Hand-over after visiting a distributor who supplies contract gardeners and orchards.

They want a long-reach pruner: a two-handed lopper on a telescopic pole, worked from the ground. Their crews now prune from ladders and want to stop. They expect to take 12,000 a year.

What they need:

- Cuts live branches up to 25 mm thick, leaving a clean wound without crushed bark.
- The thickest branch takes no more than 250 N at each grip. The tool must also stand 250 N at each grip with the blade stuck.
- The hands are never more than 700 mm apart, because shorter users work with raised arms.
- Overall length is 2.1 m or more fully out, and 2.0 m or less fully in, to lie in a van. The range is at least 500 mm, in steps of 250 mm or less.
- One thumb changes the length, with 25 N at most and no tools. The pruner must cut at every setting without readjustment.
- Mass is 2.1 kg at most. Crews hold it up for hours.
- Cut twigs that hang in the crown can be pulled down with the head.
- The customer's shoulder strap must fit. Its snap hook needs an eye at least 20 mm wide, of material no more than 4 mm thick.
- It works outdoors in rain, sap and grit, and is often stored wet. Life is 20,000 cuts.

Factory cost should stay under 35 euros, packed. The distributor sells against cheap rope pruners and won't go higher. Processes and suppliers are open.

**Design reasoning**

**What a 25 mm branch asks of the drive**

1. **Rated cut.** Branches are oval and users misjudge them, so I size the cut for 30 mm. Taking 3 N/mm² for green wood, 707 mm² needs 2.1 kN. At 52 mm from the blade bolt that is 110 N m.

2. **Bypass jaw.** An anvil jaw needs less alignment but presses the bark against its rest. A bypass blade slides past a hook and leaves the clean wound.

3. **Lever ratio.** The blade's tail pin lies 53 mm from its bolt, so the rod pulls 110/0.053 = 2.1 kN, and 2.2 kN at the ends of the swing. The moving grip's centre lies 533 mm along the handle, and the drive pin 49 mm from the pivot. The hand force is 2.1 kN × 49/533 = about 193 N. Both cranks swing about equally to each side of square, so the effort stays even.

4. **Worst load.** Once the blade has bitten, after some 5° of swing, the conrods' arm about the pivot is at least 46 mm. With the blade stuck there, 250 N gives 250 × 533/46 = 2.9 kN in the drive.

5. **Hand spread.** The lever turns 44.5°. Open, the grip centres stand about 550 mm apart.

**Carrying the pull up a pole that changes length**

6. **Rod, not cable.** A 3 mm cable has about 4 mm² of metal. Over 1.35 m it stretches 2,200 × 1,350/(4 × 100,000) = 7.4 mm, out of a 37 mm stroke. It also can't push the blade open. I use stiff parts: two conrods, a crosshead, an aluminium pull rod, a coupler and a steel index bar.

7. **One lock for pole and drive.** A friction clamp at a coefficient of 0.2 would need 14.5 kN of squeeze to hold 2.9 kN. A pin in a hole holds by shape. Separate locks for pole and drive could be set to different lengths. So one 7.9 mm pin enters the inner tube, and its tip holds a pawl in a notch of the index bar. Lifting the pin lets a small spring raise the pawl. Holes and notches share a 170 mm pitch, which gives four lengths.

8. **Thrust path.** If the pin bore on the nylon collar alone, 2.9 kN would fall on the edge of a plastic hole, which creeps and softens when wet. A steel ring inside the collar takes the thrust instead and passes it to the outer tube's end.

9. **Pushing the blade open.** Spreading the grips with 30 N puts about 370 N into the drive. The index bar is 4.2 × 5 mm at its thinnest and would buckle near 140 N over its free 684 mm. Acetal riders every 170 mm raise that to about 2.2 kN.

10. **Stroke.** The crosshead moves 37.1 mm, and the pawl's backlash takes 1.4 mm. With that backlash, I estimate 5 to 5.6 mm lost in all to play and stretch at the rated cut, which leaves at least 31.5 mm. An edge that needs 32 mm to shut may stop just short of the hook. So the blade's edge starts 2 mm of stroke nearer to it, and shutting takes about 30 mm. Shut empty, the blade's tip stands about 2.5 mm below the hook, so hands must keep clear of it. This hazard stays open: the hook must be made deeper there to cover the tip.

**Where the grams and the euros go**

11. **Pole.** The outer tube is 26 × 1.2 mm and the inner 21.9 mm, both 6061-T6. The same sections in carbon fibre would save about 0.16 kg. But a keyed tube with inner ledges and metal-lined holes doesn't fit a 35 euro tool. An extrusion gives key and ledges in one section. The cost aim decides this, against the mass aim.

12. **Handle tubes.** They are 28 × 1.15 mm drawn 7075-T6. At the end of the housing's spigot, 250 N × 348 mm/626 mm³ = 139 MPa. 6061 at a safe fatigue stress would need walls of about 1.7 mm and add about 110 g.

13. **Housing and bracket.** These are A380 die-castings, since 12,000 a year pays for the dies. Each replaces several machined pieces.

14. **Head.** The blade is 3.9 mm O1 tool steel, bevelled at 20° and honed at 32°. The hook is 4.9 mm 42CrMo4, with a spur for pulling down twigs.

**Keeping wear and side load off the aluminium**

15. **Pivot.** The lever turns on a 9.88 mm shoulder between two sintered bronze bushes. The nut draws the bushes up to the lever's faces.

16. **Crosshead.** The conrods lean up to 4.2°, so they push sideways with 2.9 kN × tan 4.2° = 213 N. An acetal shoe takes this to the outer tube.

17. **Water.** The pole and handle tubes are anodised, and the conrods, pawl and index bar are zinc-coated. A 3 mm hole drains the pole.

**Making it**

- Die-cast, then machine: housing, bracket and zinc coupler. They need draft, and stock in the bores.
- Blank and harden: blade, hook, lever plate, conrods, links and pawl. Each has one thickness. Blade and hook are ground flat, and the pawl on its pulling flank.
- Laser-cut from 450 HB plate: index bar. No quench can bow it; only the pulling flanks are ground.
- Saw, then drill or tap: all tubes, the lock ring and the pull rod. The outer tube is laser-marked after anodising.
- Injection-mould: collar, ferrule, shoe, riders, guides, tail bush, cheeks, tie ring and grips. The pads are moulded onto the grips. They need even walls and draft.
- Compression-mould the rubber bumper; stamp the release lever; head the shoulder bolts and the link and clevis pins; turn the lock pin; coil the springs, bend the strap bail from wire and cut the tie from tape.
- Buy: bushes, eye bolt, stud, knob screw, screws, nuts, washers, rivets, clips, and dowel, grooved and spring pins.

**Assembling from the inside out**

1. Pin the pawl over its spring in the coupler; add stud and pull rod.
2. Thread the bracket over the index bar; add neck guide and riders, and lay the coupler on top.
3. Slide collar, lock ring and inner tube over this drive; rivet the bracket.
4. Pin on the tail bush. Join eye bolt, conrods and shoe, and screw them into the pull rod to set its length.
5. Push the outer tube into the collar and screw it. Fit spring, release lever and lock pin.
6. Build the head, screw it to the bracket and pin the links.
7. Put the housing, with bumper and bail, on the pole and tighten the knob screw.
8. Fit the moving handle, bushes, pivot bolt and clevis pin, then the fixed handle with its tie and grip.
9. Try lock and cut at all four lengths.

**Check against the brief**

- *25 mm branch, clean cut:* to be tested. Shutting takes 30 mm of the 37.1 − 5.6 = 31.5 mm left under load, and the jaws open about 28 mm.
- *250 N for the cut:* to be tested; for 30 mm, 193 N without friction and about 241 N estimated with it. For 25 mm that makes 241 × 491/707 = 167 N.
- *250 N on a stuck blade:* missed. The lock pin bears on one wall of the inner tube with 2,900/(7.9 × 1.8) = 204 MPa. I expect local yielding at the bracket's notches and one corner of the housing's chamber. The two hook screws can slip by their hole clearance, so hook and bracket also need two dowels between them; one would still let the hook turn. Both castings need more metal where they yield, worked out so that 2.9 kN in the drive leaves them elastic; this adds some grams.
- *Hands within 700 mm:* met, about 550 mm between grip centres and 630 mm between the grips' ends.
- *Length:* met, about 2,131 mm out (at least 2,100) and 1,621 mm in (at most 2,000); range 510 mm (at least 500) in steps of 170 mm (at most 250).
- *Thumb force 25 N:* to be tested. The pressed spring gives 29 N at 16 mm from the axle, or about 16 N for a thumb at 30 mm.
- *Cuts at every length:* the common pitch makes readjustment needless, though the pawl may drop in only at the first stroke. The full cut is to be tested at each length, as the stroke has so little reserve.
- *Mass 2.1 kg:* not shown; the estimate is about 2,063 g before the castings and the hook grow. With a 204 mm pitch, and handles 50 mm longer and 0.15 mm thicker in the wall, the parts come to 2,203 g, since the pushing drive, bushes and thickened bracket weigh so much. The 170 mm pitch takes 102 mm off both tubes, the pull rod and the index bar, 87 g in all, and the lighter handles save 60 g. The spigot and cheeks that fill their wider bore, and the deeper blade, add 7 g: 2,203 − 87 − 60 + 7 = 2,063 g. The extra metal in castings and hook, with the dowels, may take the 37 g that remain, and no more.
- *Pulling twigs down:* to be tested; the spur is there for it.
- *Strap:* met, 24 mm clear width (at least 20) in 1.6 mm wire (at most 4).
- *20,000 cuts outdoors:* to be tested. The tie's stop puts two holes through the fixed handle where it bends, at about 132 MPa net before the hole edges raise it. The fatigue stress at those edges must be worked out before release; if it is too high, the stop must move nearer the grip. Nothing is sealed, so the drive needs rinsing.
- *35 euros:* not costed; parts, assembly and packing must be priced before release. Extruded tubes, blanked plates and standard fasteners serve it.

One limit lies outside the brief: the pole conducts electricity, so the outer tube needs a laser-marked warning about power lines, just ahead of the housing. The model doesn't show it yet, and the distributor must be asked whether a warning is enough where the crews work.

The model that follows doesn't have the extra metal in castings and hook, nor the dowels, and this holds up its release. With them added, the whole tool must be weighed and the cut tried under load.

design.py (build123d, millimetres) builds the pieces and their assembly, and ends with product, the parts list, where each made piece names the folder of its shop programs. Its other words: bodies: what moves as one, the first standing still; joins: how the copies of a body hold; joints: a tree, each at 0 in the pose drawn; after: joints that move first; holds_by: the pair that keeps a setting, or hand, or load; stops: copies that meet at the end of a range; loops: pins that close a linkage; couples: gears, screws, belts and cables; followers: pushed along until they touch; springs: their two ends; order: each copy with the way it comes from, and how far; show: about six seconds of the product at work; stands: false if it is held, hung or bolted down; slack: loose by nature, but captive; along: threaded on before the wire is fixed; yearly: how many are made in a year; spec: the ratings, loads, sizes and flows of such a product. Part 1 of 2:

FILE: design.py
"""Telescopic two-handle pole lopper. In each piece X runs along the pole, Y toward the pivot boss, Z to the near side."""
from functools import cache
from math import asin, copysign, cos, degrees, pi, radians, sin, sqrt, tan

from build123d import *


# Pole; places along it count from the handle pivot
LEAN, LIFT = 45, 539.32
OUTER_D, OUTER_WALL, OUTER_START, OUTER_END = 26, 1.2, 60, 765
LOCK_RING_L, LOCK_RING_WALL = 22, 1.5  # steel; hands the lock pin's thrust to the outer tube's end face
INNER_D, INNER_BORE, INNER_START, INNER_END = 21.9, 18.9, 636, 1412
INNER_FLAT, BORE_FLAT, BORE_Y = 9, 7.5, -0.3  # key flat on the far side; the wall is thickest at the index holes
LEDGE_Y, LEDGE_T, LEDGE_GAP = -1.2, 1.2, 11.6  # the coupler runs on two ledges, the bar's riders under them
LOCK_X, PITCH, LENGTHS = 776, 170, 4
RETRACT = (LENGTHS - 1) * PITCH
PIN_PLAY, SLIDE_PLAY, RIB_GRIP = 0.1, 0.1, 0.04
PIN_D, CLIP_STEP, CLIP_T = 5, 1, 0.7  # headed pins with DIN 6799 clips, whose groove is one size under the pin
OVERRUN = 1  # past the last holes, to the stops
DRAIN_AT, DRAIN_D = (110, -4), 3
BUSH_D, BUSH_RING, BUSH_SPIGOT, BUSH_PARTING = 23.25, 4.5, 18, LEDGE_Y - LEDGE_T - SLIDE_PLAY  # tail bush
BUSH_PIN_AT, BUSH_PIN_D = (8, -4.5), 3  # through both walls of the inner tube
TONGUE_TOP, SKIRT_TOP, SKIRT_WALL = 5, -5.3, 2.2  # its two end stops

# Housing
PIVOT_Y, PIVOT_D, PIVOT_THREAD = 55.5, 10, 8
BOLT_AF, BOLT_HEAD, BOLT_THREAD_L, SHOULDER_D = 16, 4.5, 12.5, 9.88  # heads on the far side
BEARING_D, BEARING_L, BEARING_GAP = 16, 8, 5.06  # two sintered bushes; the nut draws them up to the lever's faces
BOLT_SEAT, BEARING_SEAT, HEAD_BOSS = BEARING_GAP / 2 + BEARING_L, 10, 13
BARREL = [  # x, bottom, widest line, top, half width, fullness
    (-73, 9.5, 24.3, 39, 14.8, 2), (-50, 9.5, 24.3, 39.5, 14.8, 2.1), (-28, 8, 22, 39, 14.3, 2.6),
    (-5, 5, 19, 37, 14, 2.9), (18, -2, 14, 35, 14, 2.9), (40, -10, 7, 31, 14.5, 2.7),
    (62, -14.8, 1, 23.5, 15.3, 2.2), (85, -15.7, 0, 17.5, 15.5, 2), (100, -15.5, 0, 15.8, 15.5, 2), (107, -15.4, 0, 15.4, 15.4, 2)]
FIN = [(-58, 34), (-27, 51, 40), (0, 83, 20), (24, 53, 30), (62, 27, 60), (99, 14.5), (99, 0), (60, 0), (-40, 20)]
PANEL = [(-34, 24), (-25, 42, 20), (-1, 86, 13), (26, 34, 20), (44, 12), (-20, 16)]
FIN_HALF, PANEL_HALF = 8, 10.5
CHAMBER = [(-47, -25), (-46, 9), (-41.5, 13), (-41, 32, 3), (5, 31), (40, 24), (61, 15), (61.7, -11), (67, -16), (67.5, -25)]  # open below
SLOT = [(-39, 10), (-38.3, 39, 2), (-24, 49.5), (0, 78, 16), (22.5, 50), (60.8, 24, 2), (61.2, 10)]
STOP_RIB = [(32.85, 12.6), (35.5, 12.6), (36.4, 50), (31.9, 50)]  # the open lever rests on it
STOP_WEB = [(34, 12.6), (63, 12.6), (63, 50), (34, 50)]  # backs the rib
RIDGE_POCKET = [(63.3, 15.1, 1), (81, 15.1, 1), (81, 17.8, 1), (63.3, 23.3, 1)]  # far side
DIE_DRAFT = 1.5
GATE_FLAT = -15.6  # where the gate is trimmed
SPIGOT_D, SPIGOT_L, SPIGOT_SCREW_X = 25.4, 90, 11  # inside the fixed handle
SPIGOT_ROOT_R, SPIGOT_RIB_R = 3, 4  # four low ribs make it tight in the tube
SPIGOT_SCREW_HOLE, SPIGOT_SCREW_PILOT, TUBE_GAP = 4.4, 3.4, 2
SOCKET_D, SLIT_W = 26.1, 1.6  # slit below, so that the knob screw clamps the pole
KNOB_AT, KNOB_SEAT, KNOB_THREAD, KNOB_HOLE, KNOB_L = (90, -7.5), 17, 6, 6.6, 40
KNOB_SPOT = -12.7  # spot face in the socket's far wall, where the thread begins
BUMPER_X, BUMPER_STEM, BUMPER_BARB = -61, 6.5, -6.4
BAIL_AT, BAIL_WIRE, BAIL_BEND, BAIL_HALF = (58, 20.5), 1.6, 3.2, 12.8
BAIL_HOLE, BAIL_BOSS = 2.5, 10.8
BAIL_PATH = [(0, 0, 5), (0, 0, BAIL_HALF), (-6, 22.5, BAIL_HALF), (-22, 25.7, BAIL_HALF)]

# Handles
HANDLE_D, HANDLE_WALL = 28, 1.15
RAKE, OPEN_ANGLE, SWING = 0.8, 60.5, 44.5
HANDLE_OFFSET = 51
CRANK, CRANK_ANGLE, CRANK_PIN_D = 49, 22, 6
LEVER_T, TANG_W, TANG_TIP, TANG_END = 5, 24.8, 16, 196  # tang inside the tube
CHEEK_X, CHEEK_D, CHEEK_L, CHEEK_PEG = 187, 25.4, 18, 6  # two cheeks spread the tang's load in the tube
FERRULE_X, FERRULE_D, FERRULE_L, FERRULE_END = 59.5, 30.7, 23, 2.5
TANG_PIN_X, TANG_PIN_D = 73, 6  # put in from the far side
TUBE_L, TANG_TUBE_L, GRIP_DEPTH = 461, 496, 105
GRIP_PIN_X, GRIP_PIN_D, GRIP_PIN_L = 10.5, 3, 36  # sunk in the grip midway between mouth and pad, through both walls of the tube
GRIP = [  # top x, y, bottom x, y, half width
    (4, 20.5, -5.5, -25, 18.5), (16, 18.7, 9, -19.3, 17.5), (34, 17.5, 30, -16.8, 17), (58, 17.5, 56, -16.6, 17),
    (84, 17.7, 82, -16.6, 17), (110, 17.3, 105, -16.6, 16.8), (131, 14.8, 121, -18.6, 15.8),
    (148, 9.5, 133, -23.3, 14), (162, 0, 143, -29, 11)]
GRIP_MOUTH = [(-10, -27.5, 19.5, 16.5), (4.5, -15.5, 15.8, 15.4), (8.5, -14, 14, 13.5)]  # x, bottom, top, half width
GRIP_BUTT = [(104, -13.2, 13.2, 13.3), (130, -12.8, 12, 12.8), (146, -12.5, 7.3, 11.2), (151, -10.5, 4.5, 9.8), (156, -4, 0.5, 4)]
GRIP_BEAK = [(121, -17, -15.5, 5, -14.8), (131, -20.5, -15.1, 9, -12), (142, -25, -14.9, 9.3, -11.6), (160, -25.6, -14.5, 9.6, -11)]  # x, bottom, top, half width, horns
GRIP_GATE = 161.2  # flat where the gate is trimmed
PAD = [(14, 26), (23, 3, 9), (131, 2, 9), (139, 24)]
PAD_T, HANG_AT, HANG_SLOT, HANG_ANGLE = 1.2, (140, -20.5), (6.5, 3.5), 57
RING_X, RING_W, RING_D, RING_BORE = 180, 3, 30.6, 27.3
TAB_Z, TAB_L, TAB_W, TAB_T = 15.8, 28, 16, 1.8  # the tie is sewn to it
RING_STOP_X, RING_STOP_HOLES, SLEEVE_L = 204, (7.2, 5.3), 26
TIE_W, TIE_T, TIE_BEND = 20, 1.5, 1.5  # 340 of hook-and-loop tape; one turn round the shut handles takes 275
TIE_AT, TIE_SLANT, TIE_LEG, TIE_CREASE = (179, -1.5), 7, 121, 40
TIE_LAYERS = [48, 45, 45, 48]  # the free end hangs in folds, one behind the other

# Length lock; places count from the rear face of the collar
COLLAR_X, COLLAR_D, COLLAR_L = 718, 32, 74
COLLAR_SCREWS, COLLAR_SCREW_D, COLLAR_SCREW_L, COLLAR_PILOT, COLLAR_BOSS = (10, 34), 5, 10, 4.4, 19.6  # far side; the rear one's tip is the pull-out stop
RIVET_D, RIVET_HOLE = 3, 3.03
AXLE_AT, LUG_IN, LUG_OUT = (45, 19.5), 7.3, 10
LUG = [(27, 8), (34, 19.5, 10), (44.5, 27.5, 8), (67, 18.5, 6), (71.5, 8)]
RIDGE = [(13.5, 12), (15, 17.65, 2), (22, 17.65, 2), (23.5, 12)]
LIP_START, LIP_END, LIP_GAP = 51.5, 66.5, 0.9  # guide of the lock pin; it stands clear of the lever, so that the pin seats on the pawl
BUTTRESS = [(65, 10), (72, 10), (71.5, 14.5), (66, 21.5), (65, 21.5)]
TRIGGER_T, TRIGGER_W, TRIGGER_TOP, TRIGGER_TILT = 1.2, 14, 10.3, 15.5
TRIGGER_SIDE = [(-34, TRIGGER_TOP), (-34, 5.3, 1), (-3, -4.2, 6), (15, -0.4, 4), (22, 3.5, 1), (22, TRIGGER_TOP)]
LOCK_D, LOCK_TIP, LOCK_L, CROSS_Y, CROSS_D = 7.9, 5.3, 17.1, 19, 3  # lock pin
LOCK_HOLE, LOCK_LIFT, LOCK_CHAMFER = 8.2, 6, 0.6
LOCK_SPRING = dict(wire=0.9, outer=10, active_coils=4.25, free_length=23, fitted_length=16)
LOCK_SPRING_X, SPRING_PEG_D, SPRING_PEG_H = -16, 5.8, 0.7

# Drive inside the pole; places on coupler, pawl and bar count from the lock pin
CONROD_L, CONROD_W, CONROD_T, CONROD_EYE, CONROD_GAP = 86, 4.5, 2.5, 6, 7.2
EYE_BOLT_D, EYE_BOLT_T, EYE_BOLT_L, EYE_BOLT_THREAD = 14, 7, 30, 18  # DIN 444 B M6x30; it sets the rod's length
SHOE_REAR, SHOE_BRIDGE, SHOE_FRONT, SHOE_LOW = -3, 9.4, 12.9, -3.8  # lies between the crosshead pin and the rod's nut; clear of the housing with the bumper squashed
SHOE_PIN_L = 18  # tight in the eye bolt; its ends lie free in the shoe's two forks
ROD_D, ROD_WALL, ROD_Y, ROD_THREAD, ROD_TAP, STUD_L = 10, 2.5, 3.9, 6, 17, 30  # a tube, since it also pushes the blade open
NUT_X, NUT_T = 13, 3
COUPLER_R, COUPLER_HALF, COUPLER_SLOT = 9.3, 7.3, 5.4
COUPLER_REAR, COUPLER_FRONT, COUPLER_LOW, GROOVE_END = -35, 84, LEDGE_Y + SLIDE_PLAY, 45
DOWEL_D, DOWEL_SEAT, DOWEL_L = 4, 3.98, 14
PAWL_AT, PAWL_EYE, PAWL_T, TOOTH_L, PAWL_NOSE = (75, 3.1), 4.1, 5, 8, 2.9
PULL_LEAN, PUSH_LEAN = 4, 7  # the pulling flanks stand square to the pawl's pivot; the pushing ones draw the tooth in
PULL_PLAY, PUSH_PLAY = 1.1, 0.3  # of the tooth in a notch; it drops in at the first stroke after a change of length
PAWL_SPRING = dict(wire=0.45, outer=5, active_coils=3.5, free_length=8, fitted_length=3.2)
PAWL_SPRING_X = -8.1
BAR_T, BAR_LOW, BAR_FLOOR, BAR_TOP, NOTCH_R = 5, -8.4, -4.2, -1.4, 1  # the notches lie in raised pads, clear of the line of pull
NECK_X, NECK_TOP, EYE_Y = 1361, -3.4, -7.3
RIDER_X, RIDER_L, RIDER_LIP, RIDER_STOP = -48, 10, 0.7, -2.6  # behind each notch, where the pawl's thrust meets the bar's axis
GUIDE_LUG_L, GUIDE_LUG_TOP = 3.5, 3  # the neck's guide lies between the bracket's rear rivet and its end wall

# Head; outlines of blade and hook count from the blade bolt
BLADE_AT, TAIL_AT = (1457, 43.5), (19.5, -49.5)
BLADE_T, HOOK_T, HOOK_FACE, BLADE_GAP = 3.9, 4.9, -2, 0.05  # ground from 4 and 5
EDGE_CENTRE, EDGE_R, EDGE_FROM, EDGE_TO = (35, 50.7), 56, 261, 328
BEVEL, LAND, HONE = 20, 0.25, 32  # the land is honed away after coating
STOP_R, STOP_ANGLE, STOP_HEAD = 25.5, 210, 7
HOOK = [(-91, -29, 2), (-41, -29, 2), (-39, -25.5, 2), (-5, -15.5, 4), (19, -36.5, 25), (59, -42.5, 55), (81, -31, 1.5),
        (81.2, -26.6, 1), (56, -35, 58), (23, -23.5, 14), (23.5, -4, 15), (12, 17.5, 12), (-23.5, 21, 1.2), (-23.5, 17.2, 1.2),
        (-15, 14.5, 3), (-14.5, 8.5, 3), (-40, -9.5, 70), (-92, -12.5, 9)]
LINK_T, LINK_PITCH, LINK_R, LINK_GAP, EYE_R = 2, 16, 5, 5.2, 5
BRACKET_X, BRACKET_D, BRACKET_L, BRACKET_BORE = 1366, 26, 49, 22.1
FLANGE = [(1, 8), (1, 28.5, 6), (36, 30.5, 40), (50.5, 35, 3), (48.5, 8)]
FLANGE_TOP, FLANGE_FLOOR = 5, 2
BRACKET_BACK, MOUTH_R = 14.5, 1.2  # far face of the socket; corners of the bar's way through its end wall
SADDLE = [(-12, 0), (16, 0), (16, HOOK_FACE), (13.3, HOOK_FACE, 1.2), (13, -8.5, 3), (6.5, -BRACKET_BACK, 4), (-4.5, -BRACKET_BACK, 4),
          (-10, -8)]  # y, z; thickens the socket's far wall, which the flange bends, and rounds the flange's root
SADDLE_PLAN = [(1, -13), (47, -13), (47, 6, 3), (31, 8, 5), (27, 17), (1, 17)]  # it carries both rivets' heads
RECESSES = [(5, 16.5, 26.5), (18.5, 32, 27.5), (34.5, 47, 29)]  # from x, to x, top
HOOK_SCREWS, HOOK_SCREW_HOLE = [(11, 19.5), (42, 19.5)], 5.3
BRACKET_RIVETS, BRACKET_RIVET_D, BRACKET_RIVET_HOLE = [(9, 1.3), (39, 1.3)], 4, 4.2


def aim(r, angle, centre=(0, 0)):
    return centre[0] + r * cos(radians(angle)), centre[1] + r * sin(radians(angle))


CRANK_AT = aim(CRANK, 270 + CRANK_ANGLE, (0, PIVOT_Y))
CRANK_ON_LEVER = aim(CRANK, 90 + CRANK_ANGLE - OPEN_ANGLE)
CONROD_TILT = degrees(asin((ROD_Y - CRANK_AT[1]) / CONROD_L))
CROSSHEAD_X = aim(CONROD_L, CONROD_TILT, CRANK_AT)[0]
ROD_START = CROSSHEAD_X + NUT_X + NUT_T
ROD_L = LOCK_X + COUPLER_REAR - ROD_START
TAIL_PIN = Vector(BLADE_AT) + Vector(TAIL_AT)
EYE_X = TAIL_PIN.X - sqrt(LINK_PITCH**2 - (TAIL_PIN.Y - EYE_Y) ** 2)
TONGUE_L = COLLAR_X + COLLAR_SCREWS[0] - COLLAR_SCREW_D / 2 - OVERRUN - INNER_START
SKIRT_L = INNER_START - RETRACT - OVERRUN - KNOB_AT[0] - KNOB_THREAD / 2
GUIDE_L = INNER_END - BRACKET_X - BRACKET_RIVETS[0][0] - BRACKET_RIVET_D / 2 - 0.4
INDEX_X = [LOCK_X + k * PITCH for k in range(LENGTHS)]
CROSS_ON_TRIGGER = Vector(LOCK_X - COLLAR_X - AXLE_AT[0], CROSS_Y - AXLE_AT[1]).rotate(Axis.Z, TRIGGER_TILT)
STOP_AT = aim(STOP_R, STOP_ANGLE)
HOOK_HOLES = [(*STOP_AT, 4.1), *[(BRACKET_X + x - BLADE_AT[0], y - BLADE_AT[1], HOOK_SCREW_HOLE) for x, y in HOOK_SCREWS]]
LEVER_SEATS = [(0, 0, PIVOT_D), (*CRANK_ON_LEVER, CRANK_PIN_D)]
LEVER_HOLES = [(37.5, 50, 5), (49.5, 50, 4), (TANG_PIN_X, HANDLE_OFFSET, TANG_PIN_D), (CHEEK_X, HANDLE_OFFSET, CHEEK_PEG + 0.2)]
BAIL_CORNERS = [*BAIL_PATH, *[(x, y, -z) for x, y, z in reversed(BAIL_PATH)]]
BAIL_RADII = [BAIL_BEND, 12, BAIL_BEND] * 2
FERRULE_RIM = Plane((FERRULE_L, 0, 0), z_dir=aim(1, 190))
FIXED = Pos(BARREL[0][0], BARREL[0][2]) * Rot(0, 0, 180 - RAKE)  # X runs down the fixed handle
TRIGGER = Pos(AXLE_AT) * Rot(0, 0, -TRIGGER_TILT)
SPRING_SEAT = TRIGGER * Pos(LOCK_SPRING_X, TRIGGER_TOP - TRIGGER_T - LOCK_SPRING["fitted_length"]) * Rot(-90, 0, 0)
FOOT = (Align.CENTER, Align.CENTER, Align.MIN)
HEAD = (Align.CENTER, Align.CENTER, Align.MAX)


def outline(corners):
    """A face from corners (x, y) or (x, y, radius)."""
    area = sum(a[0] * b[1] - a[1] * b[0] for a, b in zip(corners, corners[1:] + corners[:1]))
    with BuildSketch() as face:
        Polygon(*[c[:2] for c in (corners if area > 0 else corners[::-1])], align=None)
        for x, y, radius in (c for c in corners if len(c) == 3):
            fillet(face.vertices().sort_by_distance((x, y, 0))[0], radius)
    return face.face()


def drafted(corners, half, y, draft=DIE_DRAFT):
    """A prism along Z, `half` to each side at height y, that narrows upward by the draft."""
    with BuildPart() as prism:
        extrude(outline(corners), 2 * half, both=True)
        with BuildSketch(Plane.ZY):
            Polygon(*[(side * (half - (h - y) * tan(radians(draft))), h) for side, h in ((1, -40), (1, 80), (-1, 80), (-1, -40))], align=None)
        extrude(amount=200, both=True, mode=Mode.INTERSECT)
    return prism.part


def turned(corners, axis=Axis.Z):
    """A solid of revolution from corners (radius, place along the axis[, corner radius])."""
    plane = Plane.XZ if axis == Axis.Z else Plane.YX
    return Solid.revolve(plane * outline(corners), 360, axis)


def keyed(d, flat):
    """A circle across X with a flat on the far side."""
    with BuildSketch(Plane.YZ) as face:
        Circle(d / 2)
        with Locations((0, -flat - d / 2)):
            Rectangle(d, d, mode=Mode.SUBTRACT)
    return face.sketch.face()


def ribbed_bore(d, depth):
    """The core of a drafted bore along X whose six low ribs grip a tube of diameter d."""
    with BuildPart() as core:
        add(turned([(0, -1), (d / 2 + 0.1 + depth / 110, -1), (d / 2 + 0.1, depth), (0, depth)], Axis.X))
        with BuildSketch(Plane.YZ), PolarLocations(d / 2 - RIB_GRIP + 1.5, 6, 30):
            Rectangle(3, 1)
        extrude(amount=depth, mode=Mode.SUBTRACT)
    return core.part


def drill(at, d, along=(0, 0, -1), depth=40):
    """Takes a hole out of the piece that is being built."""
    add(Solid.make_cylinder(d / 2, depth, Plane(at, z_dir=along)), mode=Mode.SUBTRACT)


# Handles

def barrel_section(x, bottom, widest, top, half, fullness):
    bulge = lambda v: copysign(abs(v) ** (2 / fullness), v)
    turns = [(k + 0.5) * pi / 10 for k in range(20)]
    points = [(x, widest + bulge(cos(t)) * (top - widest if cos(t) > 0 else widest - bottom), half * bulge(sin(t))) for t in turns]
    return Face(Wire([Edge.make_spline(points, periodic=True, parameters=list(range(21)))]))


@cache
def housing_cores():
    """The rooms for the lever (open below), in the spigot, for the pole as cast, and in the ridge"""
    with BuildPart() as below:
        add(drafted(SLOT, 5.6, 30))
        add(drafted(CHAMBER, 9.6, 5))
        extrude(outline(STOP_RIB), 12, both=True, mode=Mode.SUBTRACT)
        add(drafted(STOP_WEB, 1.4, STOP_WEB[0][1], -DIE_DRAFT), mode=Mode.SUBTRACT)
    rear = turned([(0, -SPIGOT_L - 1), (10.6, -SPIGOT_L - 1), (10.1, -SPIGOT_L / 2), (7.3, 0), (7, 33), (0, 33)], Axis.X).moved(Pos(FIXED.position + (0, 0.5)))
    front = turned([(0, OUTER_START + 0.3), (11.7, OUTER_START + 0.3), (12.8, 108), (0, 108)], Axis.X)
    ridge = Solid.extrude_taper(outline(RIDGE_POCKET).moved(Pos(0, 0, 4.5)), (0, 0, -20), -2.5)
    return below.part, rear, front, ridge

@cache
def housing_casting():
    with BuildPart() as casting:
        loft([barrel_section(*row) for row in BARREL])
        split(bisect_by=Plane.ZX.offset(GATE_FLAT))
        for corners, half, edge in ((FIN, FIN_HALF, 5.5), (PANEL, PANEL_HALF, 3)):
            with BuildPart():
                slab = extrude(outline(corners), half, both=True)
                fillet([e for e in slab.edges() if abs(e.center().Z) > half - 0.1], edge)
        r, crest = SPIGOT_D / 2, HANDLE_D / 2 - HANDLE_WALL + RIB_GRIP
        with BuildPart(mode=Mode.PRIVATE) as spigot:
            with PolarLocations(crest + 0.1 - SPIGOT_RIB_R, 4, 45):
                Cylinder(SPIGOT_RIB_R, SPIGOT_L - 2, align=FOOT)
            add(turned([(0, 0), (crest, 0), (crest, SPIGOT_L - 5), (r - 0.1, SPIGOT_L - 2), (0, SPIGOT_L - 2)]), mode=Mode.INTERSECT)
            add(turned([(0, -1), (r + 1.85, -1), (r + 1.85, -0.3), (r, 0.9, SPIGOT_ROOT_R), (r, SPIGOT_L - 1.5), (r - 0.6, SPIGOT_L), (0, SPIGOT_L)]))
        add(FIXED * Rot(0, 90, 0) * spigot.part)
        with Locations(KNOB_AT):
            add(turned([(0, KNOB_SEAT - KNOB_L), (6.1, KNOB_SEAT - KNOB_L), (6.9, 0), (6.1, KNOB_SEAT), (0, KNOB_SEAT)]))
        with Locations((*KNOB_AT, KNOB_SEAT - KNOB_L)):  # cored lead of the tapped hole
            Cone(2.3, 1.9, 9, align=FOOT, mode=Mode.SUBTRACT)
        with Locations((0, PIVOT_Y, -HEAD_BOSS)):
            Cone(11.2, 12, HEAD_BOSS - FIN_HALF + 2, align=FOOT)
        with Locations(BAIL_AT):
            add(turned([(0, -BAIL_BOSS), (3.3, -BAIL_BOSS), (4.3, -5), (4.3, 5), (3.3, BAIL_BOSS), (0, BAIL_BOSS)]))
        add(list(housing_cores()), mode=Mode.SUBTRACT)
        with BuildSketch(Plane.XY.offset(-BEARING_SEAT)), Locations((0, PIVOT_Y)):  # keeps the bolt's head from turning
            RegularPolygon(BOLT_AF / 2 + 0.3, 6, major_radius=False)
        extrude(amount=-4, taper=-3, mode=Mode.SUBTRACT)
        r = BEARING_D / 2
        with Locations((0, PIVOT_Y)):  # cored, then reamed; the washer has a recess to follow the bush into
            add(turned([(0, -12), (r - 0.5, -12), (r - 1, 0), (r - 0.5, BEARING_SEAT), (r + 0.5, BEARING_SEAT), (r + 0.8, 12), (0, 12)]), mode=Mode.SUBTRACT)
        with Locations((*CRANK_AT, -18)):  # way in for the clevis pin
            Cone(5.6, 5.1, 10, align=FOOT, mode=Mode.SUBTRACT)
    return casting.part


def make_housing():
    with BuildPart() as housing:
        add(housing_casting())
        drill((OUTER_START, 0, 0), SOCKET_D, (1, 0, 0), 50)
        with Locations((85, -15, 0)):
            Box(50, 10, SLIT_W, mode=Mode.SUBTRACT)
        drill((0, PIVOT_Y, 20), BEARING_D)
        drill((*BAIL_AT, 20), BAIL_HOLE)
        drill((BUMPER_X, 0, 0), BUMPER_STEM, (0, 1, 0), BARREL[0][2])
        drill((*KNOB_AT, KNOB_SPOT), KNOB_HOLE, (0, 0, 1))
        drill((*KNOB_AT, 0), KNOB_THREAD)
        drill((FIXED * Pos(SPIGOT_SCREW_X, 0, 0)).position, SPIGOT_SCREW_PILOT)
    return housing.part


def make_lever():
    edge = [(82, TANG_W / 2, 30), (104, TANG_TIP / 2, 30), (TANG_END, TANG_TIP / 2, 2)]
    tang = [(x, HANDLE_OFFSET + side * y, r) for side in (-1, 1) for x, y, r in edge[::-side]]
    with BuildPart() as lever:
        extrude(outline([(2.5, -13.5, 9), (38.5, 25, 30), (56, HANDLE_OFFSET - TANG_W / 2, 8), *tang,
                         (52, HANDLE_OFFSET + TANG_W / 2, 25), (35.5, 58.1, 40), (17, 47.2, 3), (-14, -3, 9)]), LEVER_T / 2, both=True)
        for x, y, d in LEVER_SEATS + LEVER_HOLES:
            drill((x, y, 10), d)
    return lever.part


def make_cheek():
    r, half, floor = CHEEK_D / 2, CHEEK_L / 2, LEVER_T / 2 + 0.1
    with BuildPart() as cheek:
        add(turned([(0, -half), (r, -half, 0.8), (r, half, 0.8), (0, half)], Axis.X))
        with BuildSketch():
            Rectangle(CHEEK_L, 2 * CHEEK_D)
        extrude(amount=CHEEK_D, taper=1.5, mode=Mode.INTERSECT)
        Box(2 * CHEEK_L, TANG_TIP + 0.3, 2 * floor, mode=Mode.SUBTRACT)
        with BuildSketch(Plane.XY.offset(floor + 2)):
            RectangleRounded(CHEEK_L - 6, TANG_TIP - 0.5, 1)
        extrude(amount=r, taper=-1, mode=Mode.SUBTRACT)
        with Locations((0, 0, floor)):
            Cylinder(CHEEK_PEG / 2, floor - 0.3, align=HEAD)
    return cheek.part


def ferrule_core():
    bore = HANDLE_D / 2 + 0.12
    return turned([(0, FERRULE_END), (bore, FERRULE_END), (bore + 0.25, FERRULE_L + 4), (0, FERRULE_L + 4)], Axis.X)


def ferrule_moulding():
    with BuildPart() as ferrule:
        add(turned([(0, 0), (FERRULE_D / 2 - 0.2, 0, 1.5), (FERRULE_D / 2 + 0.05, FERRULE_L + 3), (0, FERRULE_L + 3)], Axis.X))
        split(bisect_by=FERRULE_RIM)
        add(ferrule_core(), mode=Mode.SUBTRACT)
        Box(10, TANG_W + 0.3, LEVER_T + 0.2, mode=Mode.SUBTRACT)
    return ferrule.part


def make_ferrule():
    with BuildPart() as ferrule:
        add(ferrule_moulding())
        drill((TANG_PIN_X - FERRULE_X, 0, 0), TANG_PIN_D)
    return ferrule.part


def tube(d, wall, length):
    with BuildPart() as piece:
        with BuildSketch(Plane.YZ):
            Circle(d / 2)
            Circle(d / 2 - wall, mode=Mode.SUBTRACT)
        extrude(amount=length)
    return piece.part


def make_fixed_tube():
    with BuildPart() as handle:
        add(tube(HANDLE_D, HANDLE_WALL, TUBE_L))
        drill((SPIGOT_SCREW_X - TUBE_GAP, 0, 0), SPIGOT_SCREW_HOLE)
        drill((RING_STOP_X, 0, 0), RING_STOP_HOLES[0], (0, -1, 0))
        drill((RING_STOP_X, 0, 0), RING_STOP_HOLES[1], (0, 1, 0))
        drill((TUBE_L - GRIP_DEPTH + GRIP_PIN_X, -20, 0), GRIP_PIN_D, (0, 1, 0))
    return handle.part


def make_moving_tube():
    with BuildPart() as handle:
        add(tube(HANDLE_D, HANDLE_WALL, TANG_TUBE_L))
        drill((TANG_PIN_X - FERRULE_X - FERRULE_END, 0, 20), TANG_PIN_D)
        drill((TANG_TUBE_L - GRIP_DEPTH + GRIP_PIN_X, -20, 0), GRIP_PIN_D, (0, 1, 0))
    return handle.part


@cache
def grip_form(inset=0):
    sections = []
    for top_x, top_y, low_x, low_y, half in GRIP:
        top, low = Vector(top_x, top_y), Vector(low_x, low_y)
        plane = Plane((top + low) / 2, x_dir=low - top, z_dir=(top - low).cross(Vector(0, 0, 1)))
        sections.append(Face(Wire([Edge.make_ellipse((top - low).length / 2 - inset, half - inset, plane)])))
    return Solid.make_loft([s.outer_wire() for s in sections])


@cache
def pad_room():
    return extrude(outline(PAD), 25, both=True, mode=Mode.PRIVATE) - grip_form(PAD_T)


def oval(x, low, high, half):
    return Wire([Edge.make_ellipse((high - low) / 2, half, Plane((x, (low + high) / 2, 0), x_dir=(0, 1, 0), z_dir=(1, 0, 0)))])


def grip_cores():
    """The ribbed seat of the tube with the hollow butt, and the pocket in the beak"""
    with BuildPart() as front:
        add(Solid.make_loft([oval(*row) for row in GRIP_MOUTH], ruled=True))
        add(ribbed_bore(HANDLE_D, GRIP_DEPTH))
        add(Solid.make_loft([oval(*row) for row in GRIP_BUTT], ruled=True))
    with BuildPart() as rear:
        for x, low, high, half, horn in GRIP_BEAK:
            side = [(high, 3, 2), (horn, 0.85 * half, 0.3), (horn - 0.8, half, 0.3), ((horn + 2 * low) / 3, 0.75 * half, 1), (low, 0.3 * half, 1)]
            with BuildSketch(Plane.YZ.offset(x)):
                add(outline([*side, *[(y, -z, r) for y, z, r in reversed(side)]]))
        loft(ruled=True)
    return front.part, rear.part


def grip_body():
    with BuildPart() as body:
        add(grip_form())
        fillet([f.edge() for f in body.faces().filter_by(GeomType.PLANE)], 2)
        split(bisect_by=Plane.YZ.offset(GRIP_GATE), keep=Keep.BOTTOM)
    return body.part


def grip_moulding():
    with BuildPart() as grip:
        add(grip_body())
        add([pad_room(), *grip_cores()], mode=Mode.SUBTRACT)
        with BuildSketch(), Locations(HANG_AT):
            SlotOverall(*HANG_SLOT, rotation=HANG_ANGLE)
        extrude(amount=15, both=True, taper=-1, mode=Mode.SUBTRACT)
    return grip.part


def make_grip():
    with BuildPart() as grip:
        add(grip_moulding())
        drill((GRIP_PIN_X, -25, 0), GRIP_PIN_D, (0, 1, 0), 50)
    return grip.part


def make_pad():
    with BuildPart() as pad:
        add(grip_form())
        add(pad_room(), mode=Mode.INTERSECT)
    return pad.part


def make_bumper():
    """Origin on the fixed handle's axis."""
    with BuildPart() as bumper:
        add(drafted([(-9.5, -10), (-9.5, -26.2, 1), (6.5, -21.8, 4), (11, -10)], 7, -14, -2))
        Cylinder(BARREL[0][4], 40, rotation=(0, 90, 0), mode=Mode.SUBTRACT)
        r = BUMPER_STEM / 2
        with Locations(Rot(-90, 0, 0)):  # barbed stem
            add(turned([(0, -16), (r, -16), (r - 0.15, BUMPER_BARB), (r + 0.5, BUMPER_BARB), (r - 0.8, -3), (0, -3)]))
    return bumper.part


def make_ring():
    with BuildPart() as ring:
        Cylinder(RING_D / 2, RING_W, rotation=(0, 90, 0))
        with BuildSketch(Plane.YZ.offset(RING_W / 2)), Locations((0, TAB_T / 2 - TAB_Z)):
            RectangleRounded(TAB_W, TAB_T, 0.6)
        extrude(amount=-TAB_L)
        Cylinder(RING_BORE / 2, RING_W, rotation=(0, 90, 0), mode=Mode.SUBTRACT)
    return ring.part


def make_tie():
    """Origin at the sewn end. The tape turns a corner over a slanted crease, and is then folded to and fro."""
    half, r = TIE_W / 2, TIE_BEND + TIE_T / 2
    skew, lead = half / tan(radians(TIE_CREASE)), 2 * pi * r / tan(radians(TIE_CREASE))
    crease = Plane((TIE_LEG, 0, TIE_T + TIE_BEND), x_dir=(0, 0, -1), z_dir=aim(1, TIE_CREASE))
    out = Vector(aim(1, 2 * TIE_CREASE))
    with BuildPart() as tie:
        extrude(outline([(0, -half), (TIE_LEG - skew, -half), (TIE_LEG + skew, half), (0, half)]), TIE_T)
        with BuildSketch(Plane(crease.origin, x_dir=crease.x_dir, z_dir=crease.y_dir)), Locations((r, 0)):
            Rectangle(TIE_T, TIE_W / sin(radians(TIE_CREASE)))
        with BuildLine(mode=Mode.PRIVATE) as turn:
            Helix(lead, lead / 2, r, lefthand=True)
        sweep(path=crease * turn.line.edge(), is_frenet=True)
        with Locations(Plane(crease.from_local_coords((-TIE_BEND, 0, lead / 2)), x_dir=out)):
            add(extrude(outline([(skew, -half), (TIE_LAYERS[0], -half), (TIE_LAYERS[0], half), (-skew, half)]), TIE_T, mode=Mode.PRIVATE))
        end = crease.from_local_coords((-r, 0, lead / 2)) + out * TIE_LAYERS[0]
        for length in TIE_LAYERS[1:]:
            with BuildSketch(Plane(end, x_dir=(0, 0, 1), z_dir=out), Plane(end + (0, 0, 2 * r), x_dir=(0, 0, 1), z_dir=-out), mode=Mode.PRIVATE) as ends:
                Rectangle(TIE_T, TIE_W)
            below, above = ends.sketch.faces().sort_by(Axis.Z)
            revolve(below, Axis(end + (0, 0, r), out.cross(Vector(0, 0, 1))), 180)
            extrude(above, length, -out)
            end, out = end + (0, 0, 2 * r) - out * length, -out
    return tie.part


def make_bail():
    with BuildPart() as bail:
        with BuildLine() as path:
            FilletPolyline(*BAIL_CORNERS, radius=BAIL_RADII)
        with BuildSketch(Plane.XY.offset(BAIL_PATH[0][2])):
            Circle(BAIL_WIRE / 2)
        sweep(path=path.line)
    return bail.part


# Pole and length lock

def make_outer_tube():
    with BuildPart() as pole:
        add(tube(OUTER_D, OUTER_WALL, OUTER_END - OUTER_START))
        drill((KNOB_AT[0] - OUTER_START, KNOB_AT[1], 20), KNOB_HOLE)
        drill((DRAIN_AT[0] - OUTER_START, 0, 0), DRAIN_D, (0, DRAIN_AT[1], OUTER_D / 2))
        for x in COLLAR_SCREWS:
            drill((COLLAR_X + x - OUTER_START, 0, 0), COLLAR_SCREW_D + PIN_PLAY)
    return pole.part


def make_lock_ring():
    with BuildPart() as ring:
        add(tube(OUTER_D, LOCK_RING_WALL, LOCK_RING_L))
        drill((LOCK_X - OUTER_END, 0, 0), LOCK_HOLE, (0, 1, 0))
    return ring.part


def inner_bore():
    with BuildSketch(Plane.YZ) as bore:
        with Locations((BORE_Y, 0)):
            Circle(INNER_BORE / 2)
        with Locations((0, -BORE_FLAT - 10)):
            Rectangle(20, 20, mode=Mode.SUBTRACT)
        with Locations((LEDGE_Y - LEDGE_T / 2, 0)), GridLocations(0, LEDGE_GAP + 10, 1, 2):
            Rectangle(LEDGE_T, 10, mode=Mode.SUBTRACT)
        fillet(bore.vertices().filter_by_position(Axis.X, LEDGE_Y - LEDGE_T - 0.1, LEDGE_Y + 0.1), 0.3)
    return bore.sketch.face()


def make_inner_tube():
    with BuildPart() as pole:
        extrude(keyed(INNER_D, INNER_FLAT) - inner_bore(), INNER_END - INNER_START)
        for x in INDEX_X:
            drill((x - INNER_START, 0, 0), LOCK_HOLE, (0, 1, 0))
        for x, y in BRACKET_RIVETS:
            drill((BRACKET_X + x - INNER_START, y, 20), BRACKET_RIVET_HOLE)
        drill((*BUSH_PIN_AT, 20), BUSH_PIN_D)
    return pole.part


def lower_bore(top=None):
    """What slides in the inner tube under its ledges; between them it may rise to `top`."""
    under, half = LEDGE_Y - LEDGE_T - SLIDE_PLAY, BORE_FLAT - 2 * SLIDE_PLAY
    with BuildSketch(Plane.YZ) as section:
        with Locations((under - 5, 0)):
            Rectangle(10, 2 * half)
        if top:
            with Locations((top - 5, 0)):
                Rectangle(10, LEDGE_GAP - 6 * SLIDE_PLAY)
        with Locations((BORE_Y, 0)):
            Circle(INNER_BORE / 2 - SLIDE_PLAY, mode=Mode.INTERSECT)
    return section.sketch.face()


def bush_pockets():
    r = BUSH_D / 2 - SKIRT_WALL
    skirt = turned([(0, 2.5 - SKIRT_L), (r, 3.5 - SKIRT_L), (r, -BUSH_RING - 0.5), (0, -BUSH_RING)], Axis.X)
    return [skirt, drafted([(0, BUSH_PARTING), (0.3, -7.2), (BUSH_SPIGOT + 1, -7.2), (BUSH_SPIGOT + 2, BUSH_PARTING)], 3.3, BUSH_PARTING, -3)]


def bush_moulding():
    """Origin at the rear end of the inner tube. The tongue meets the collar's screw, the skirt the knob screw."""
    r, y, lean = BUSH_D / 2, BUSH_PARTING, 0.15
    with BuildPart() as bush:
        extrude(outline([(-BUSH_RING, -r), (-lean, -r), (0, y), (-lean, r), (2 * lean - BUSH_RING, r)]), r, both=True)
        with BuildSketch(Plane.ZX.offset(y)), Locations((-INNER_FLAT - SLIDE_PLAY - 2, TONGUE_L / 2 - 1)):
            Rectangle(4, TONGUE_L + 2)
        extrude(amount=TONGUE_TOP - y, taper=0.6)
        extrude(outline([(-SKIRT_L, SKIRT_TOP), (lean - SKIRT_L, -r), (-3, -r), (-3, SKIRT_TOP)]), r, both=True)
        Cylinder(r, 200, rotation=(0, 90, 0), mode=Mode.INTERSECT)
        add(drafted([(-40, -15), (100, -15), (100, 15), (-40, 15)], sqrt(r * r - y * y), y, 0.6), mode=Mode.INTERSECT)
        with BuildPart():
            extrude(lower_bore().moved(Pos(-1, 0, 0)), BUSH_SPIGOT + 1)
            add(drafted([(-1, y), (-1, -r), (BUSH_SPIGOT - 2, -r), (BUSH_SPIGOT, y)], BORE_FLAT - 2 * SLIDE_PLAY, y, -0.6), mode=Mode.INTERSECT)
        add(bush_pockets(), mode=Mode.SUBTRACT)
    return bush.part


def make_tail_bush():
    with BuildPart() as bush:
        add(bush_moulding())
        drill((-BUSH_RING - 1, ROD_Y, 0), ROD_D + 0.4, (1, 0, 0), BUSH_RING + 2)  # guides the pull rod
        drill((*BUSH_PIN_AT, 8), BUSH_PIN_D, depth=16)
    return bush.part


def collar_core():
    """The seat of the outer tube and the lock ring, and the keyed guide of the inner tube."""
    depth = OUTER_END + LOCK_RING_L - COLLAR_X
    with BuildPart() as core:
        add(ribbed_bore(OUTER_D, depth))
        extrude(keyed(INNER_D + 0.4, INNER_FLAT + 0.2).moved(Pos(depth, 0, 0)), 6, taper=0.6)
    return core.part

def collar_moulding():
    r, pin_x = COLLAR_D / 2, LOCK_X - COLLAR_X
    lip_y = AXLE_AT[1] + (TRIGGER_TOP - TRIGGER_T) / cos(radians(TRIGGER_TILT)) - (LIP_END - AXLE_AT[0]) * tan(radians(TRIGGER_TILT)) - LIP_GAP
    with BuildPart() as collar:
        add(drafted(LUG, LUG_OUT, AXLE_AT[1], 1))
        add(drafted([(20, 0), (80, 0), (80, 40), (20, 40)], LUG_IN, r - 2, -1), mode=Mode.SUBTRACT)
        add(drafted(RIDGE, LUG_IN, r, 2) - drafted([(10, 0), (25, 0), (25, 40), (10, 40)], LUG_IN - 1.8, r, -2))  # stops the pressed lever
        for x0, x1 in ((LIP_START, pin_x - CROSS_D / 2 - 0.4), (pin_x + CROSS_D / 2 + 0.4, LIP_END)):
            add(drafted([(x0 - 0.2, 10), (x1 + 0.2, 10), (x1, lip_y), (x0, lip_y)], TRIGGER_W / 2 - 2 * TRIGGER_T, lip_y, 1))
        add(drafted(BUTTRESS, 1.6, r, 2))
        with Locations(SPRING_SEAT):
            add(turned([(0, -5), (6.1, -5), (5, 0), (3.7, 0), (3.1, 1.6), (0, 1.6)]))
        with Locations(*[(x, 0, -COLLAR_BOSS) for x in COLLAR_SCREWS]):
            Cone(5, 5.6, COLLAR_BOSS - 10, align=FOOT)
        add(turned([(0, 0), (r, 0, 2), (r, COLLAR_L - 1, 4), (INNER_D / 2 - 1, COLLAR_L + 0.2), (0, COLLAR_L + 0.2)], Axis.X))
        add(collar_core(), mode=Mode.SUBTRACT)
        add(Solid.make_cone(LOCK_HOLE / 2 - 0.5, LOCK_HOLE / 2 - 0.2, 15, Plane((pin_x, 10, 0), z_dir=(0, 1, 0))), mode=Mode.SUBTRACT)
    return collar.part


def make_collar():
    with BuildPart() as collar:
        add(collar_moulding())
        drill((*AXLE_AT, 20), RIVET_HOLE)
        drill((LOCK_X - COLLAR_X, 0, 0), LOCK_HOLE, (0, 1, 0))
        for x in COLLAR_SCREWS:
            drill((x, 0, 0), COLLAR_PILOT)
    return collar.part


def trigger_holes():
    with BuildSketch() as holes:
        Circle(RIVET_D / 2 + 0.1)
        with Locations(CROSS_ON_TRIGGER + CROSS_ON_TRIGGER.normalized() * 0.55):
            SlotCenterToCenter(1.4, CROSS_D + 0.2, rotation=degrees(asin(CROSS_ON_TRIGGER.normalized().Y)))
    return holes.sketch


def make_release_lever():
    t, half = TRIGGER_T, TRIGGER_W / 2
    with BuildPart() as lever:
        with BuildSketch(Plane.ZY):
            add(outline([(-half, -9), (half, -9), (half, TRIGGER_TOP, 2 * t), (-half, TRIGGER_TOP, 2 * t)]))
            add(outline([(t - half, -9), (half - t, -9), (half - t, TRIGGER_TOP - t, t), (t - half, TRIGGER_TOP - t, t)]), mode=Mode.SUBTRACT)
        extrude(amount=40, both=True)
        extrude(outline(TRIGGER_SIDE), 10, both=True, mode=Mode.INTERSECT)
        extrude(trigger_holes(), 10, both=True, mode=Mode.SUBTRACT)
        with Locations(Pos(LOCK_SPRING_X, TRIGGER_TOP, 0) * Rot(90, 0, 0)):  # half-sheared peg for the spring
            Cylinder(SPRING_PEG_D / 2, t + SPRING_PEG_H, align=FOOT)
            Cylinder(SPRING_PEG_D / 2, SPRING_PEG_H, align=FOOT, mode=Mode.SUBTRACT)
    return lever.part


def make_lock_pin():
    with BuildPart() as pin:
        Cylinder(LOCK_D / 2, LOCK_L, align=FOOT)
        chamfer(pin.edges().filter_by(GeomType.CIRCLE), LOCK_CHAMFER)
        drill((0, -10, CROSS_Y - LOCK_TIP), CROSS_D, (0, 1, 0))
    return pin.part


def make_spring(wire, outer, fitted_length, **_):
    with BuildPart() as spring:
        Cylinder(outer / 2, fitted_length, align=FOOT)
        Hole(outer / 2 - wire)
    return spring.part


# Drive

def make_conrod():
    with BuildPart() as conrod:
        with BuildSketch() as side:
            Rectangle(CONROD_L, CONROD_W)
            with GridLocations(CONROD_L, 0, 2, 1):
                Circle(CONROD_EYE)
            fillet(side.vertices().filter_by_position(Axis.X, -CONROD_L / 2, CONROD_L / 2), 2 * CONROD_EYE)
            with GridLocations(CONROD_L, 0, 2, 1):
                Circle((CRANK_PIN_D + PIN_PLAY) / 2, mode=Mode.SUBTRACT)
        extrude(amount=CONROD_T)
    return conrod.part


def shoe_core():
    """The room for the eye bolt and the conrods, and the forks for the pin, open to the rear."""
    with BuildPart() as core:
        with BuildSketch(Plane.YZ.offset(SHOE_BRIDGE)):
            Rectangle(30, CONROD_GAP + 2 * CONROD_T + 0.2)
        extrude(amount=SHOE_REAR - SHOE_BRIDGE, taper=-0.6)
        r = (CRANK_PIN_D + PIN_PLAY) / 2
        extrude(outline([(SHOE_REAR, ROD_Y - r - 0.1), (r, ROD_Y - r, 2), (r, ROD_Y + r, 2), (SHOE_REAR, ROD_Y + r + 0.1)]), BUSH_D / 2 + 2, both=True)
        with Locations(Pos(SHOE_BRIDGE, ROD_Y) * Rot(0, 90, 0)):
            Cone(ROD_THREAD / 2 + 0.2, ROD_THREAD / 2 + 0.1, SHOE_FRONT - SHOE_BRIDGE, align=FOOT)
    return core.part


def make_shoe():
    """Origin on the pole's axis under the crosshead pin. It takes the conrods' side thrust to the outer tube."""
    with BuildPart() as shoe:
        with BuildSketch(Plane.YZ) as section:
            Circle(BUSH_D / 2)
            with Locations((SHOE_LOW - 10, 0)):  # passes over the knob screw
                Rectangle(20, 30, mode=Mode.SUBTRACT)
        for end in (SHOE_FRONT, SHOE_REAR):  # fullest at the pin
            extrude(section.sketch, end, taper=0.6)
        add(shoe_core(), mode=Mode.SUBTRACT)
    return shoe.part


def make_pull_rod():
    with BuildPart() as rod:
        add(tube(ROD_D, ROD_WALL, ROD_L))
        for x, side in ((0, 1), (ROD_L, -1)):
            drill((x, 0, 0), ROD_THREAD, (side, 0, 0), ROD_TAP)
    return rod.part


def coupler_slot():
    """The room for the pawl, with the bridge that seats its spring, and the groove that clears the lock pin."""
    seat, x, r, floor = PAWL_NOSE - PAWL_SPRING["fitted_length"], PAWL_SPRING_X, PAWL_SPRING["outer"] / 2 + 0.15, LOCK_TIP - 0.6
    with BuildPart() as room:
        add(drafted([(x - r - 1.7, 12), (x - r - 1.3, 1.6), (x - r - 0.1, 1.6), (x - r, seat), (x + r, seat), (x + r + 0.1, 1), (x + r + 0.9, 1), (x + r + 1, COUPLER_LOW),
                     (COUPLER_FRONT - 4.4, COUPLER_LOW), (COUPLER_FRONT - 4, 12)], COUPLER_SLOT / 2, COUPLER_LOW, -DIE_DRAFT))
        add(drafted([(-6.5, 12), (-5.5, floor, 1), (GROOVE_END, floor, 1), (GROOVE_END + 3, 12)], LOCK_HOLE / 2 + 0.2, floor, -DIE_DRAFT))
    return room.part


def coupler_pin():
    """The core of the tapped hole."""
    return Solid.make_cone(2.3, 1.9, ROD_TAP + 2, Plane((COUPLER_REAR, ROD_Y, 0), z_dir=(1, 0, 0)))


def coupler_casting():
    rear, front = COUPLER_REAR, COUPLER_FRONT
    with BuildPart() as coupler:
        add(drafted([(rear, COUPLER_LOW), (front, COUPLER_LOW), (front - 0.4, 12), (rear, 12)], COUPLER_HALF, COUPLER_LOW))
        with Locations((0, BORE_Y)):
            Cylinder(COUPLER_R, 200, rotation=(0, 90, 0), mode=Mode.INTERSECT)
        add([coupler_slot(), coupler_pin()], mode=Mode.SUBTRACT)
    return coupler.part


def make_coupler():
    with BuildPart() as coupler:
        add(coupler_casting())
        drill((*PAWL_AT, 10), DOWEL_SEAT)
        drill((COUPLER_REAR, ROD_Y, 0), ROD_THREAD, (1, 0, 0), ROD_TAP)
        drill((COUPLER_REAR, ROD_Y, 0), ROD_THREAD - 1, (1, 0, 0), ROD_TAP + 2)
    return coupler.part


def pull_flank(y, shift=0):
    return -TOOTH_L / 2 + (BAR_TOP - y) * tan(radians(PULL_LEAN)) + shift, y


def push_flank(y, shift=0):
    return TOOTH_L / 2 + (BAR_TOP - y) * tan(radians(PUSH_LEAN)) + shift, y


def make_pawl(stock=0):
    """Origin on the pole's axis under the lock pin; the pulling flank is ground."""
    (x, y), eye, belly, tip, nose = PAWL_AT, PAWL_EYE, BAR_TOP + 0.6, BAR_FLOOR + 0.03, PAWL_SPRING_X - 3
    with BuildPart() as pawl:
        extrude(outline([(nose, PAWL_NOSE, 0.6), (-3.6, PAWL_NOSE, 1), (-3.6, 0.6, 1), (*pull_flank(-0.4, -stock), 0.5), (*pull_flank(tip, -stock), NOTCH_R + 0.1),
                         (*push_flank(tip), NOTCH_R), (*push_flank(belly), 0.7), (x + eye, y - eye, 4), (x + eye, y + eye, 4), (x - 3, y + eye, 3),
                         (x - 7, LOCK_TIP, 2), (-1, LOCK_TIP, 10), (nose, LOCK_TIP - 0.6, 0.6)]), PAWL_T / 2, both=True)
        drill((x, y, 10), DOWEL_D + PIN_PLAY)
    return pawl.part


def make_index_bar(stock=0):
    """Origin on the pole's axis over the first notch; the pulling flanks are ground."""
    rear, front, eye = RIDER_X - RIDER_L / 2 - 0.7, RIDER_X + RIDER_L / 2 + 0.7, EYE_X - LOCK_X
    pad = [(rear - 7, BAR_FLOOR, 3), (rear - 3, RIDER_STOP, 2), (rear, RIDER_STOP, 0.4), (rear, BAR_FLOOR, NOTCH_R),
           (front, BAR_FLOOR, NOTCH_R), (front, RIDER_STOP, 0.4), (front + 14, BAR_TOP, 10),
           (*pull_flank(BAR_TOP, stock - PULL_PLAY), 0.2), (*pull_flank(BAR_FLOOR, -PULL_PLAY), NOTCH_R),
           (*push_flank(BAR_FLOOR, PUSH_PLAY), NOTCH_R), (*push_flank(BAR_TOP, PUSH_PLAY), 0.4), (9, BAR_TOP, 3), (17, BAR_FLOOR, 10)]
    pads = [(k * PITCH + x, y, r) for k in range(LENGTHS) for x, y, r in pad]
    neck = [(NECK_X - LOCK_X, BAR_FLOOR, 20), (NECK_X - LOCK_X + 8, NECK_TOP, 20), (eye, NECK_TOP), (eye, BAR_LOW)]
    with BuildPart() as bar:
        with BuildSketch() as side:
            add(outline([(rear - 7, BAR_LOW, 1), *pads, *neck]))
            with Locations((eye, EYE_Y)):
                Circle(EYE_R)
            fillet(side.vertices().filter_by_position(Axis.X, eye - EYE_R, eye - 1), 6)
        extrude(amount=BAR_T / 2, both=True)
        drill((eye, EYE_Y, 10), PIN_D + PIN_PLAY)
    return bar.part


def make_rider():
    """Snaps on the index bar from below, carries it clear of the tube and keeps it from buckling."""
    half, lip, low, top = BAR_T / 2 + 0.05, BAR_T / 2 - RIDER_LIP, BAR_LOW - 0.03, BAR_FLOOR + 0.05
    side = [(low, half), (top, half), (top, lip), (top + 0.6, lip), (0, lip + 1.8)]
    channel = Plane.YZ * outline([*side, *[(y, -z) for y, z in reversed(side)]])
    with BuildPart() as rider:
        extrude(lower_bore() - channel, RIDER_L / 2)
        draft(rider.faces().filter_by(Plane.YZ, reverse=True), Plane.YZ, 0.6)
        mirror(about=Plane.YZ)
    return rider.part


def guide_channel():
    with BuildPart() as channel, Locations((0, (BAR_LOW + NECK_TOP) / 2)):
        Box(GUIDE_L + 2, NECK_TOP - BAR_LOW + SLIDE_PLAY, BAR_T + 2 * SLIDE_PLAY)
    return channel.part


def make_guide():
    """One half of the guide that holds the bar's neck where it leaves the tube."""
    with BuildPart() as guide:
        with BuildSketch():
            with Locations((0, GUIDE_LUG_TOP - 7)):
                Rectangle(GUIDE_L, 14)
            with Locations((0, LEDGE_Y + 5)):  # clears the front rivet
                Rectangle(GUIDE_L - 2 * GUIDE_LUG_L, 10, mode=Mode.SUBTRACT)
        extrude(amount=BORE_FLAT, taper=0.6)
        extrude(lower_bore(GUIDE_LUG_TOP + 1), GUIDE_L, both=True, mode=Mode.INTERSECT)
        add(guide_channel(), mode=Mode.SUBTRACT)
    return guide.part


def make_link():
    with BuildPart() as link:
        with BuildSketch():
            SlotCenterToCenter(LINK_PITCH, 2 * LINK_R)
            with GridLocations(LINK_PITCH, 0, 2, 1):
                Circle((PIN_D + PIN_PLAY) / 2, mode=Mode.SUBTRACT)
        extrude(amount=LINK_T)
    return link.part


def pin_profile(d, grip):
    r = d / 2 - 0.05
    return [(0, 1.5), (r + 1.3, 1.5), (r + 1.8, 1), (r + 1.8, 0), (r, 0), (r, -grip - 2), (r - 0.3, -grip - 2.4), (0, -grip - 2.4)]


def make_pin(d, grip):
    """Headed pin with the groove for a DIN 6799 E-clip."""
    floor, end = (d - CLIP_STEP) / 2, -grip - CLIP_T - 0.05
    with BuildPart() as pin:
        add(turned(pin_profile(d, grip)))
        add(turned([(floor, -grip), (d, -grip), (d, end), (floor, end)]), mode=Mode.SUBTRACT)
    return pin.part


LINK_GRIP, CLEVIS_GRIP = LINK_GAP + 2 * LINK_T + 0.2, CONROD_GAP + 2 * CONROD_T + 0.2
PIVOT_GRIP, BLADE_GRIP, BOLT_NECK = 2 * BOLT_SEAT - 0.56, BLADE_T + HOOK_T - 0.2, HOOK_T - 0.4


def make_bolt(grip, neck=0):
    """Shoulder bolt; a square neck keeps the blade's bolt from turning in the hook."""
    with BuildPart() as bolt:
        with BuildSketch():
            RegularPolygon(BOLT_AF / 2, 6, major_radius=False)
        extrude(amount=BOLT_HEAD)
        if neck:
            Box(PIVOT_D, PIVOT_D, neck, align=HEAD)
        Cylinder(SHOULDER_D / 2, grip, align=HEAD)
        Cylinder(PIVOT_THREAD / 2, grip + BOLT_THREAD_L, align=HEAD)
    return bolt.part


# Head

def blade_blank():
    heel, tip = aim(EDGE_R, EDGE_FROM, EDGE_CENTRE), aim(EDGE_R, EDGE_TO, EDGE_CENTRE)
    rest = STOP_ANGLE - degrees(asin(STOP_HEAD / 2 / STOP_R))  # the face that rests on the stop screw
    with BuildPart() as blade:
        with BuildSketch():
            add(outline([heel, tip, (70.5, 30.3, 3), (27, 16.5, 120), (-9, 17.5, 15), (-17, 3, 20), (*aim(29, rest - 10), 2), (*aim(28.5, rest), 1.5),
                         (*aim(17, rest), 2), (-12, -13.5, 10), (-4.5, -16.5, 5), (10, -33, 35), (13, -55, 5), (25.7, -54.8, 5), (20.5, -31, 20), (22, -4.5, 3)]))
            with BuildLine():
                RadiusArc(heel, tip, -EDGE_R)
                Line(tip, heel)
            make_face()
        extrude(amount=BLADE_T)
    return blade.part
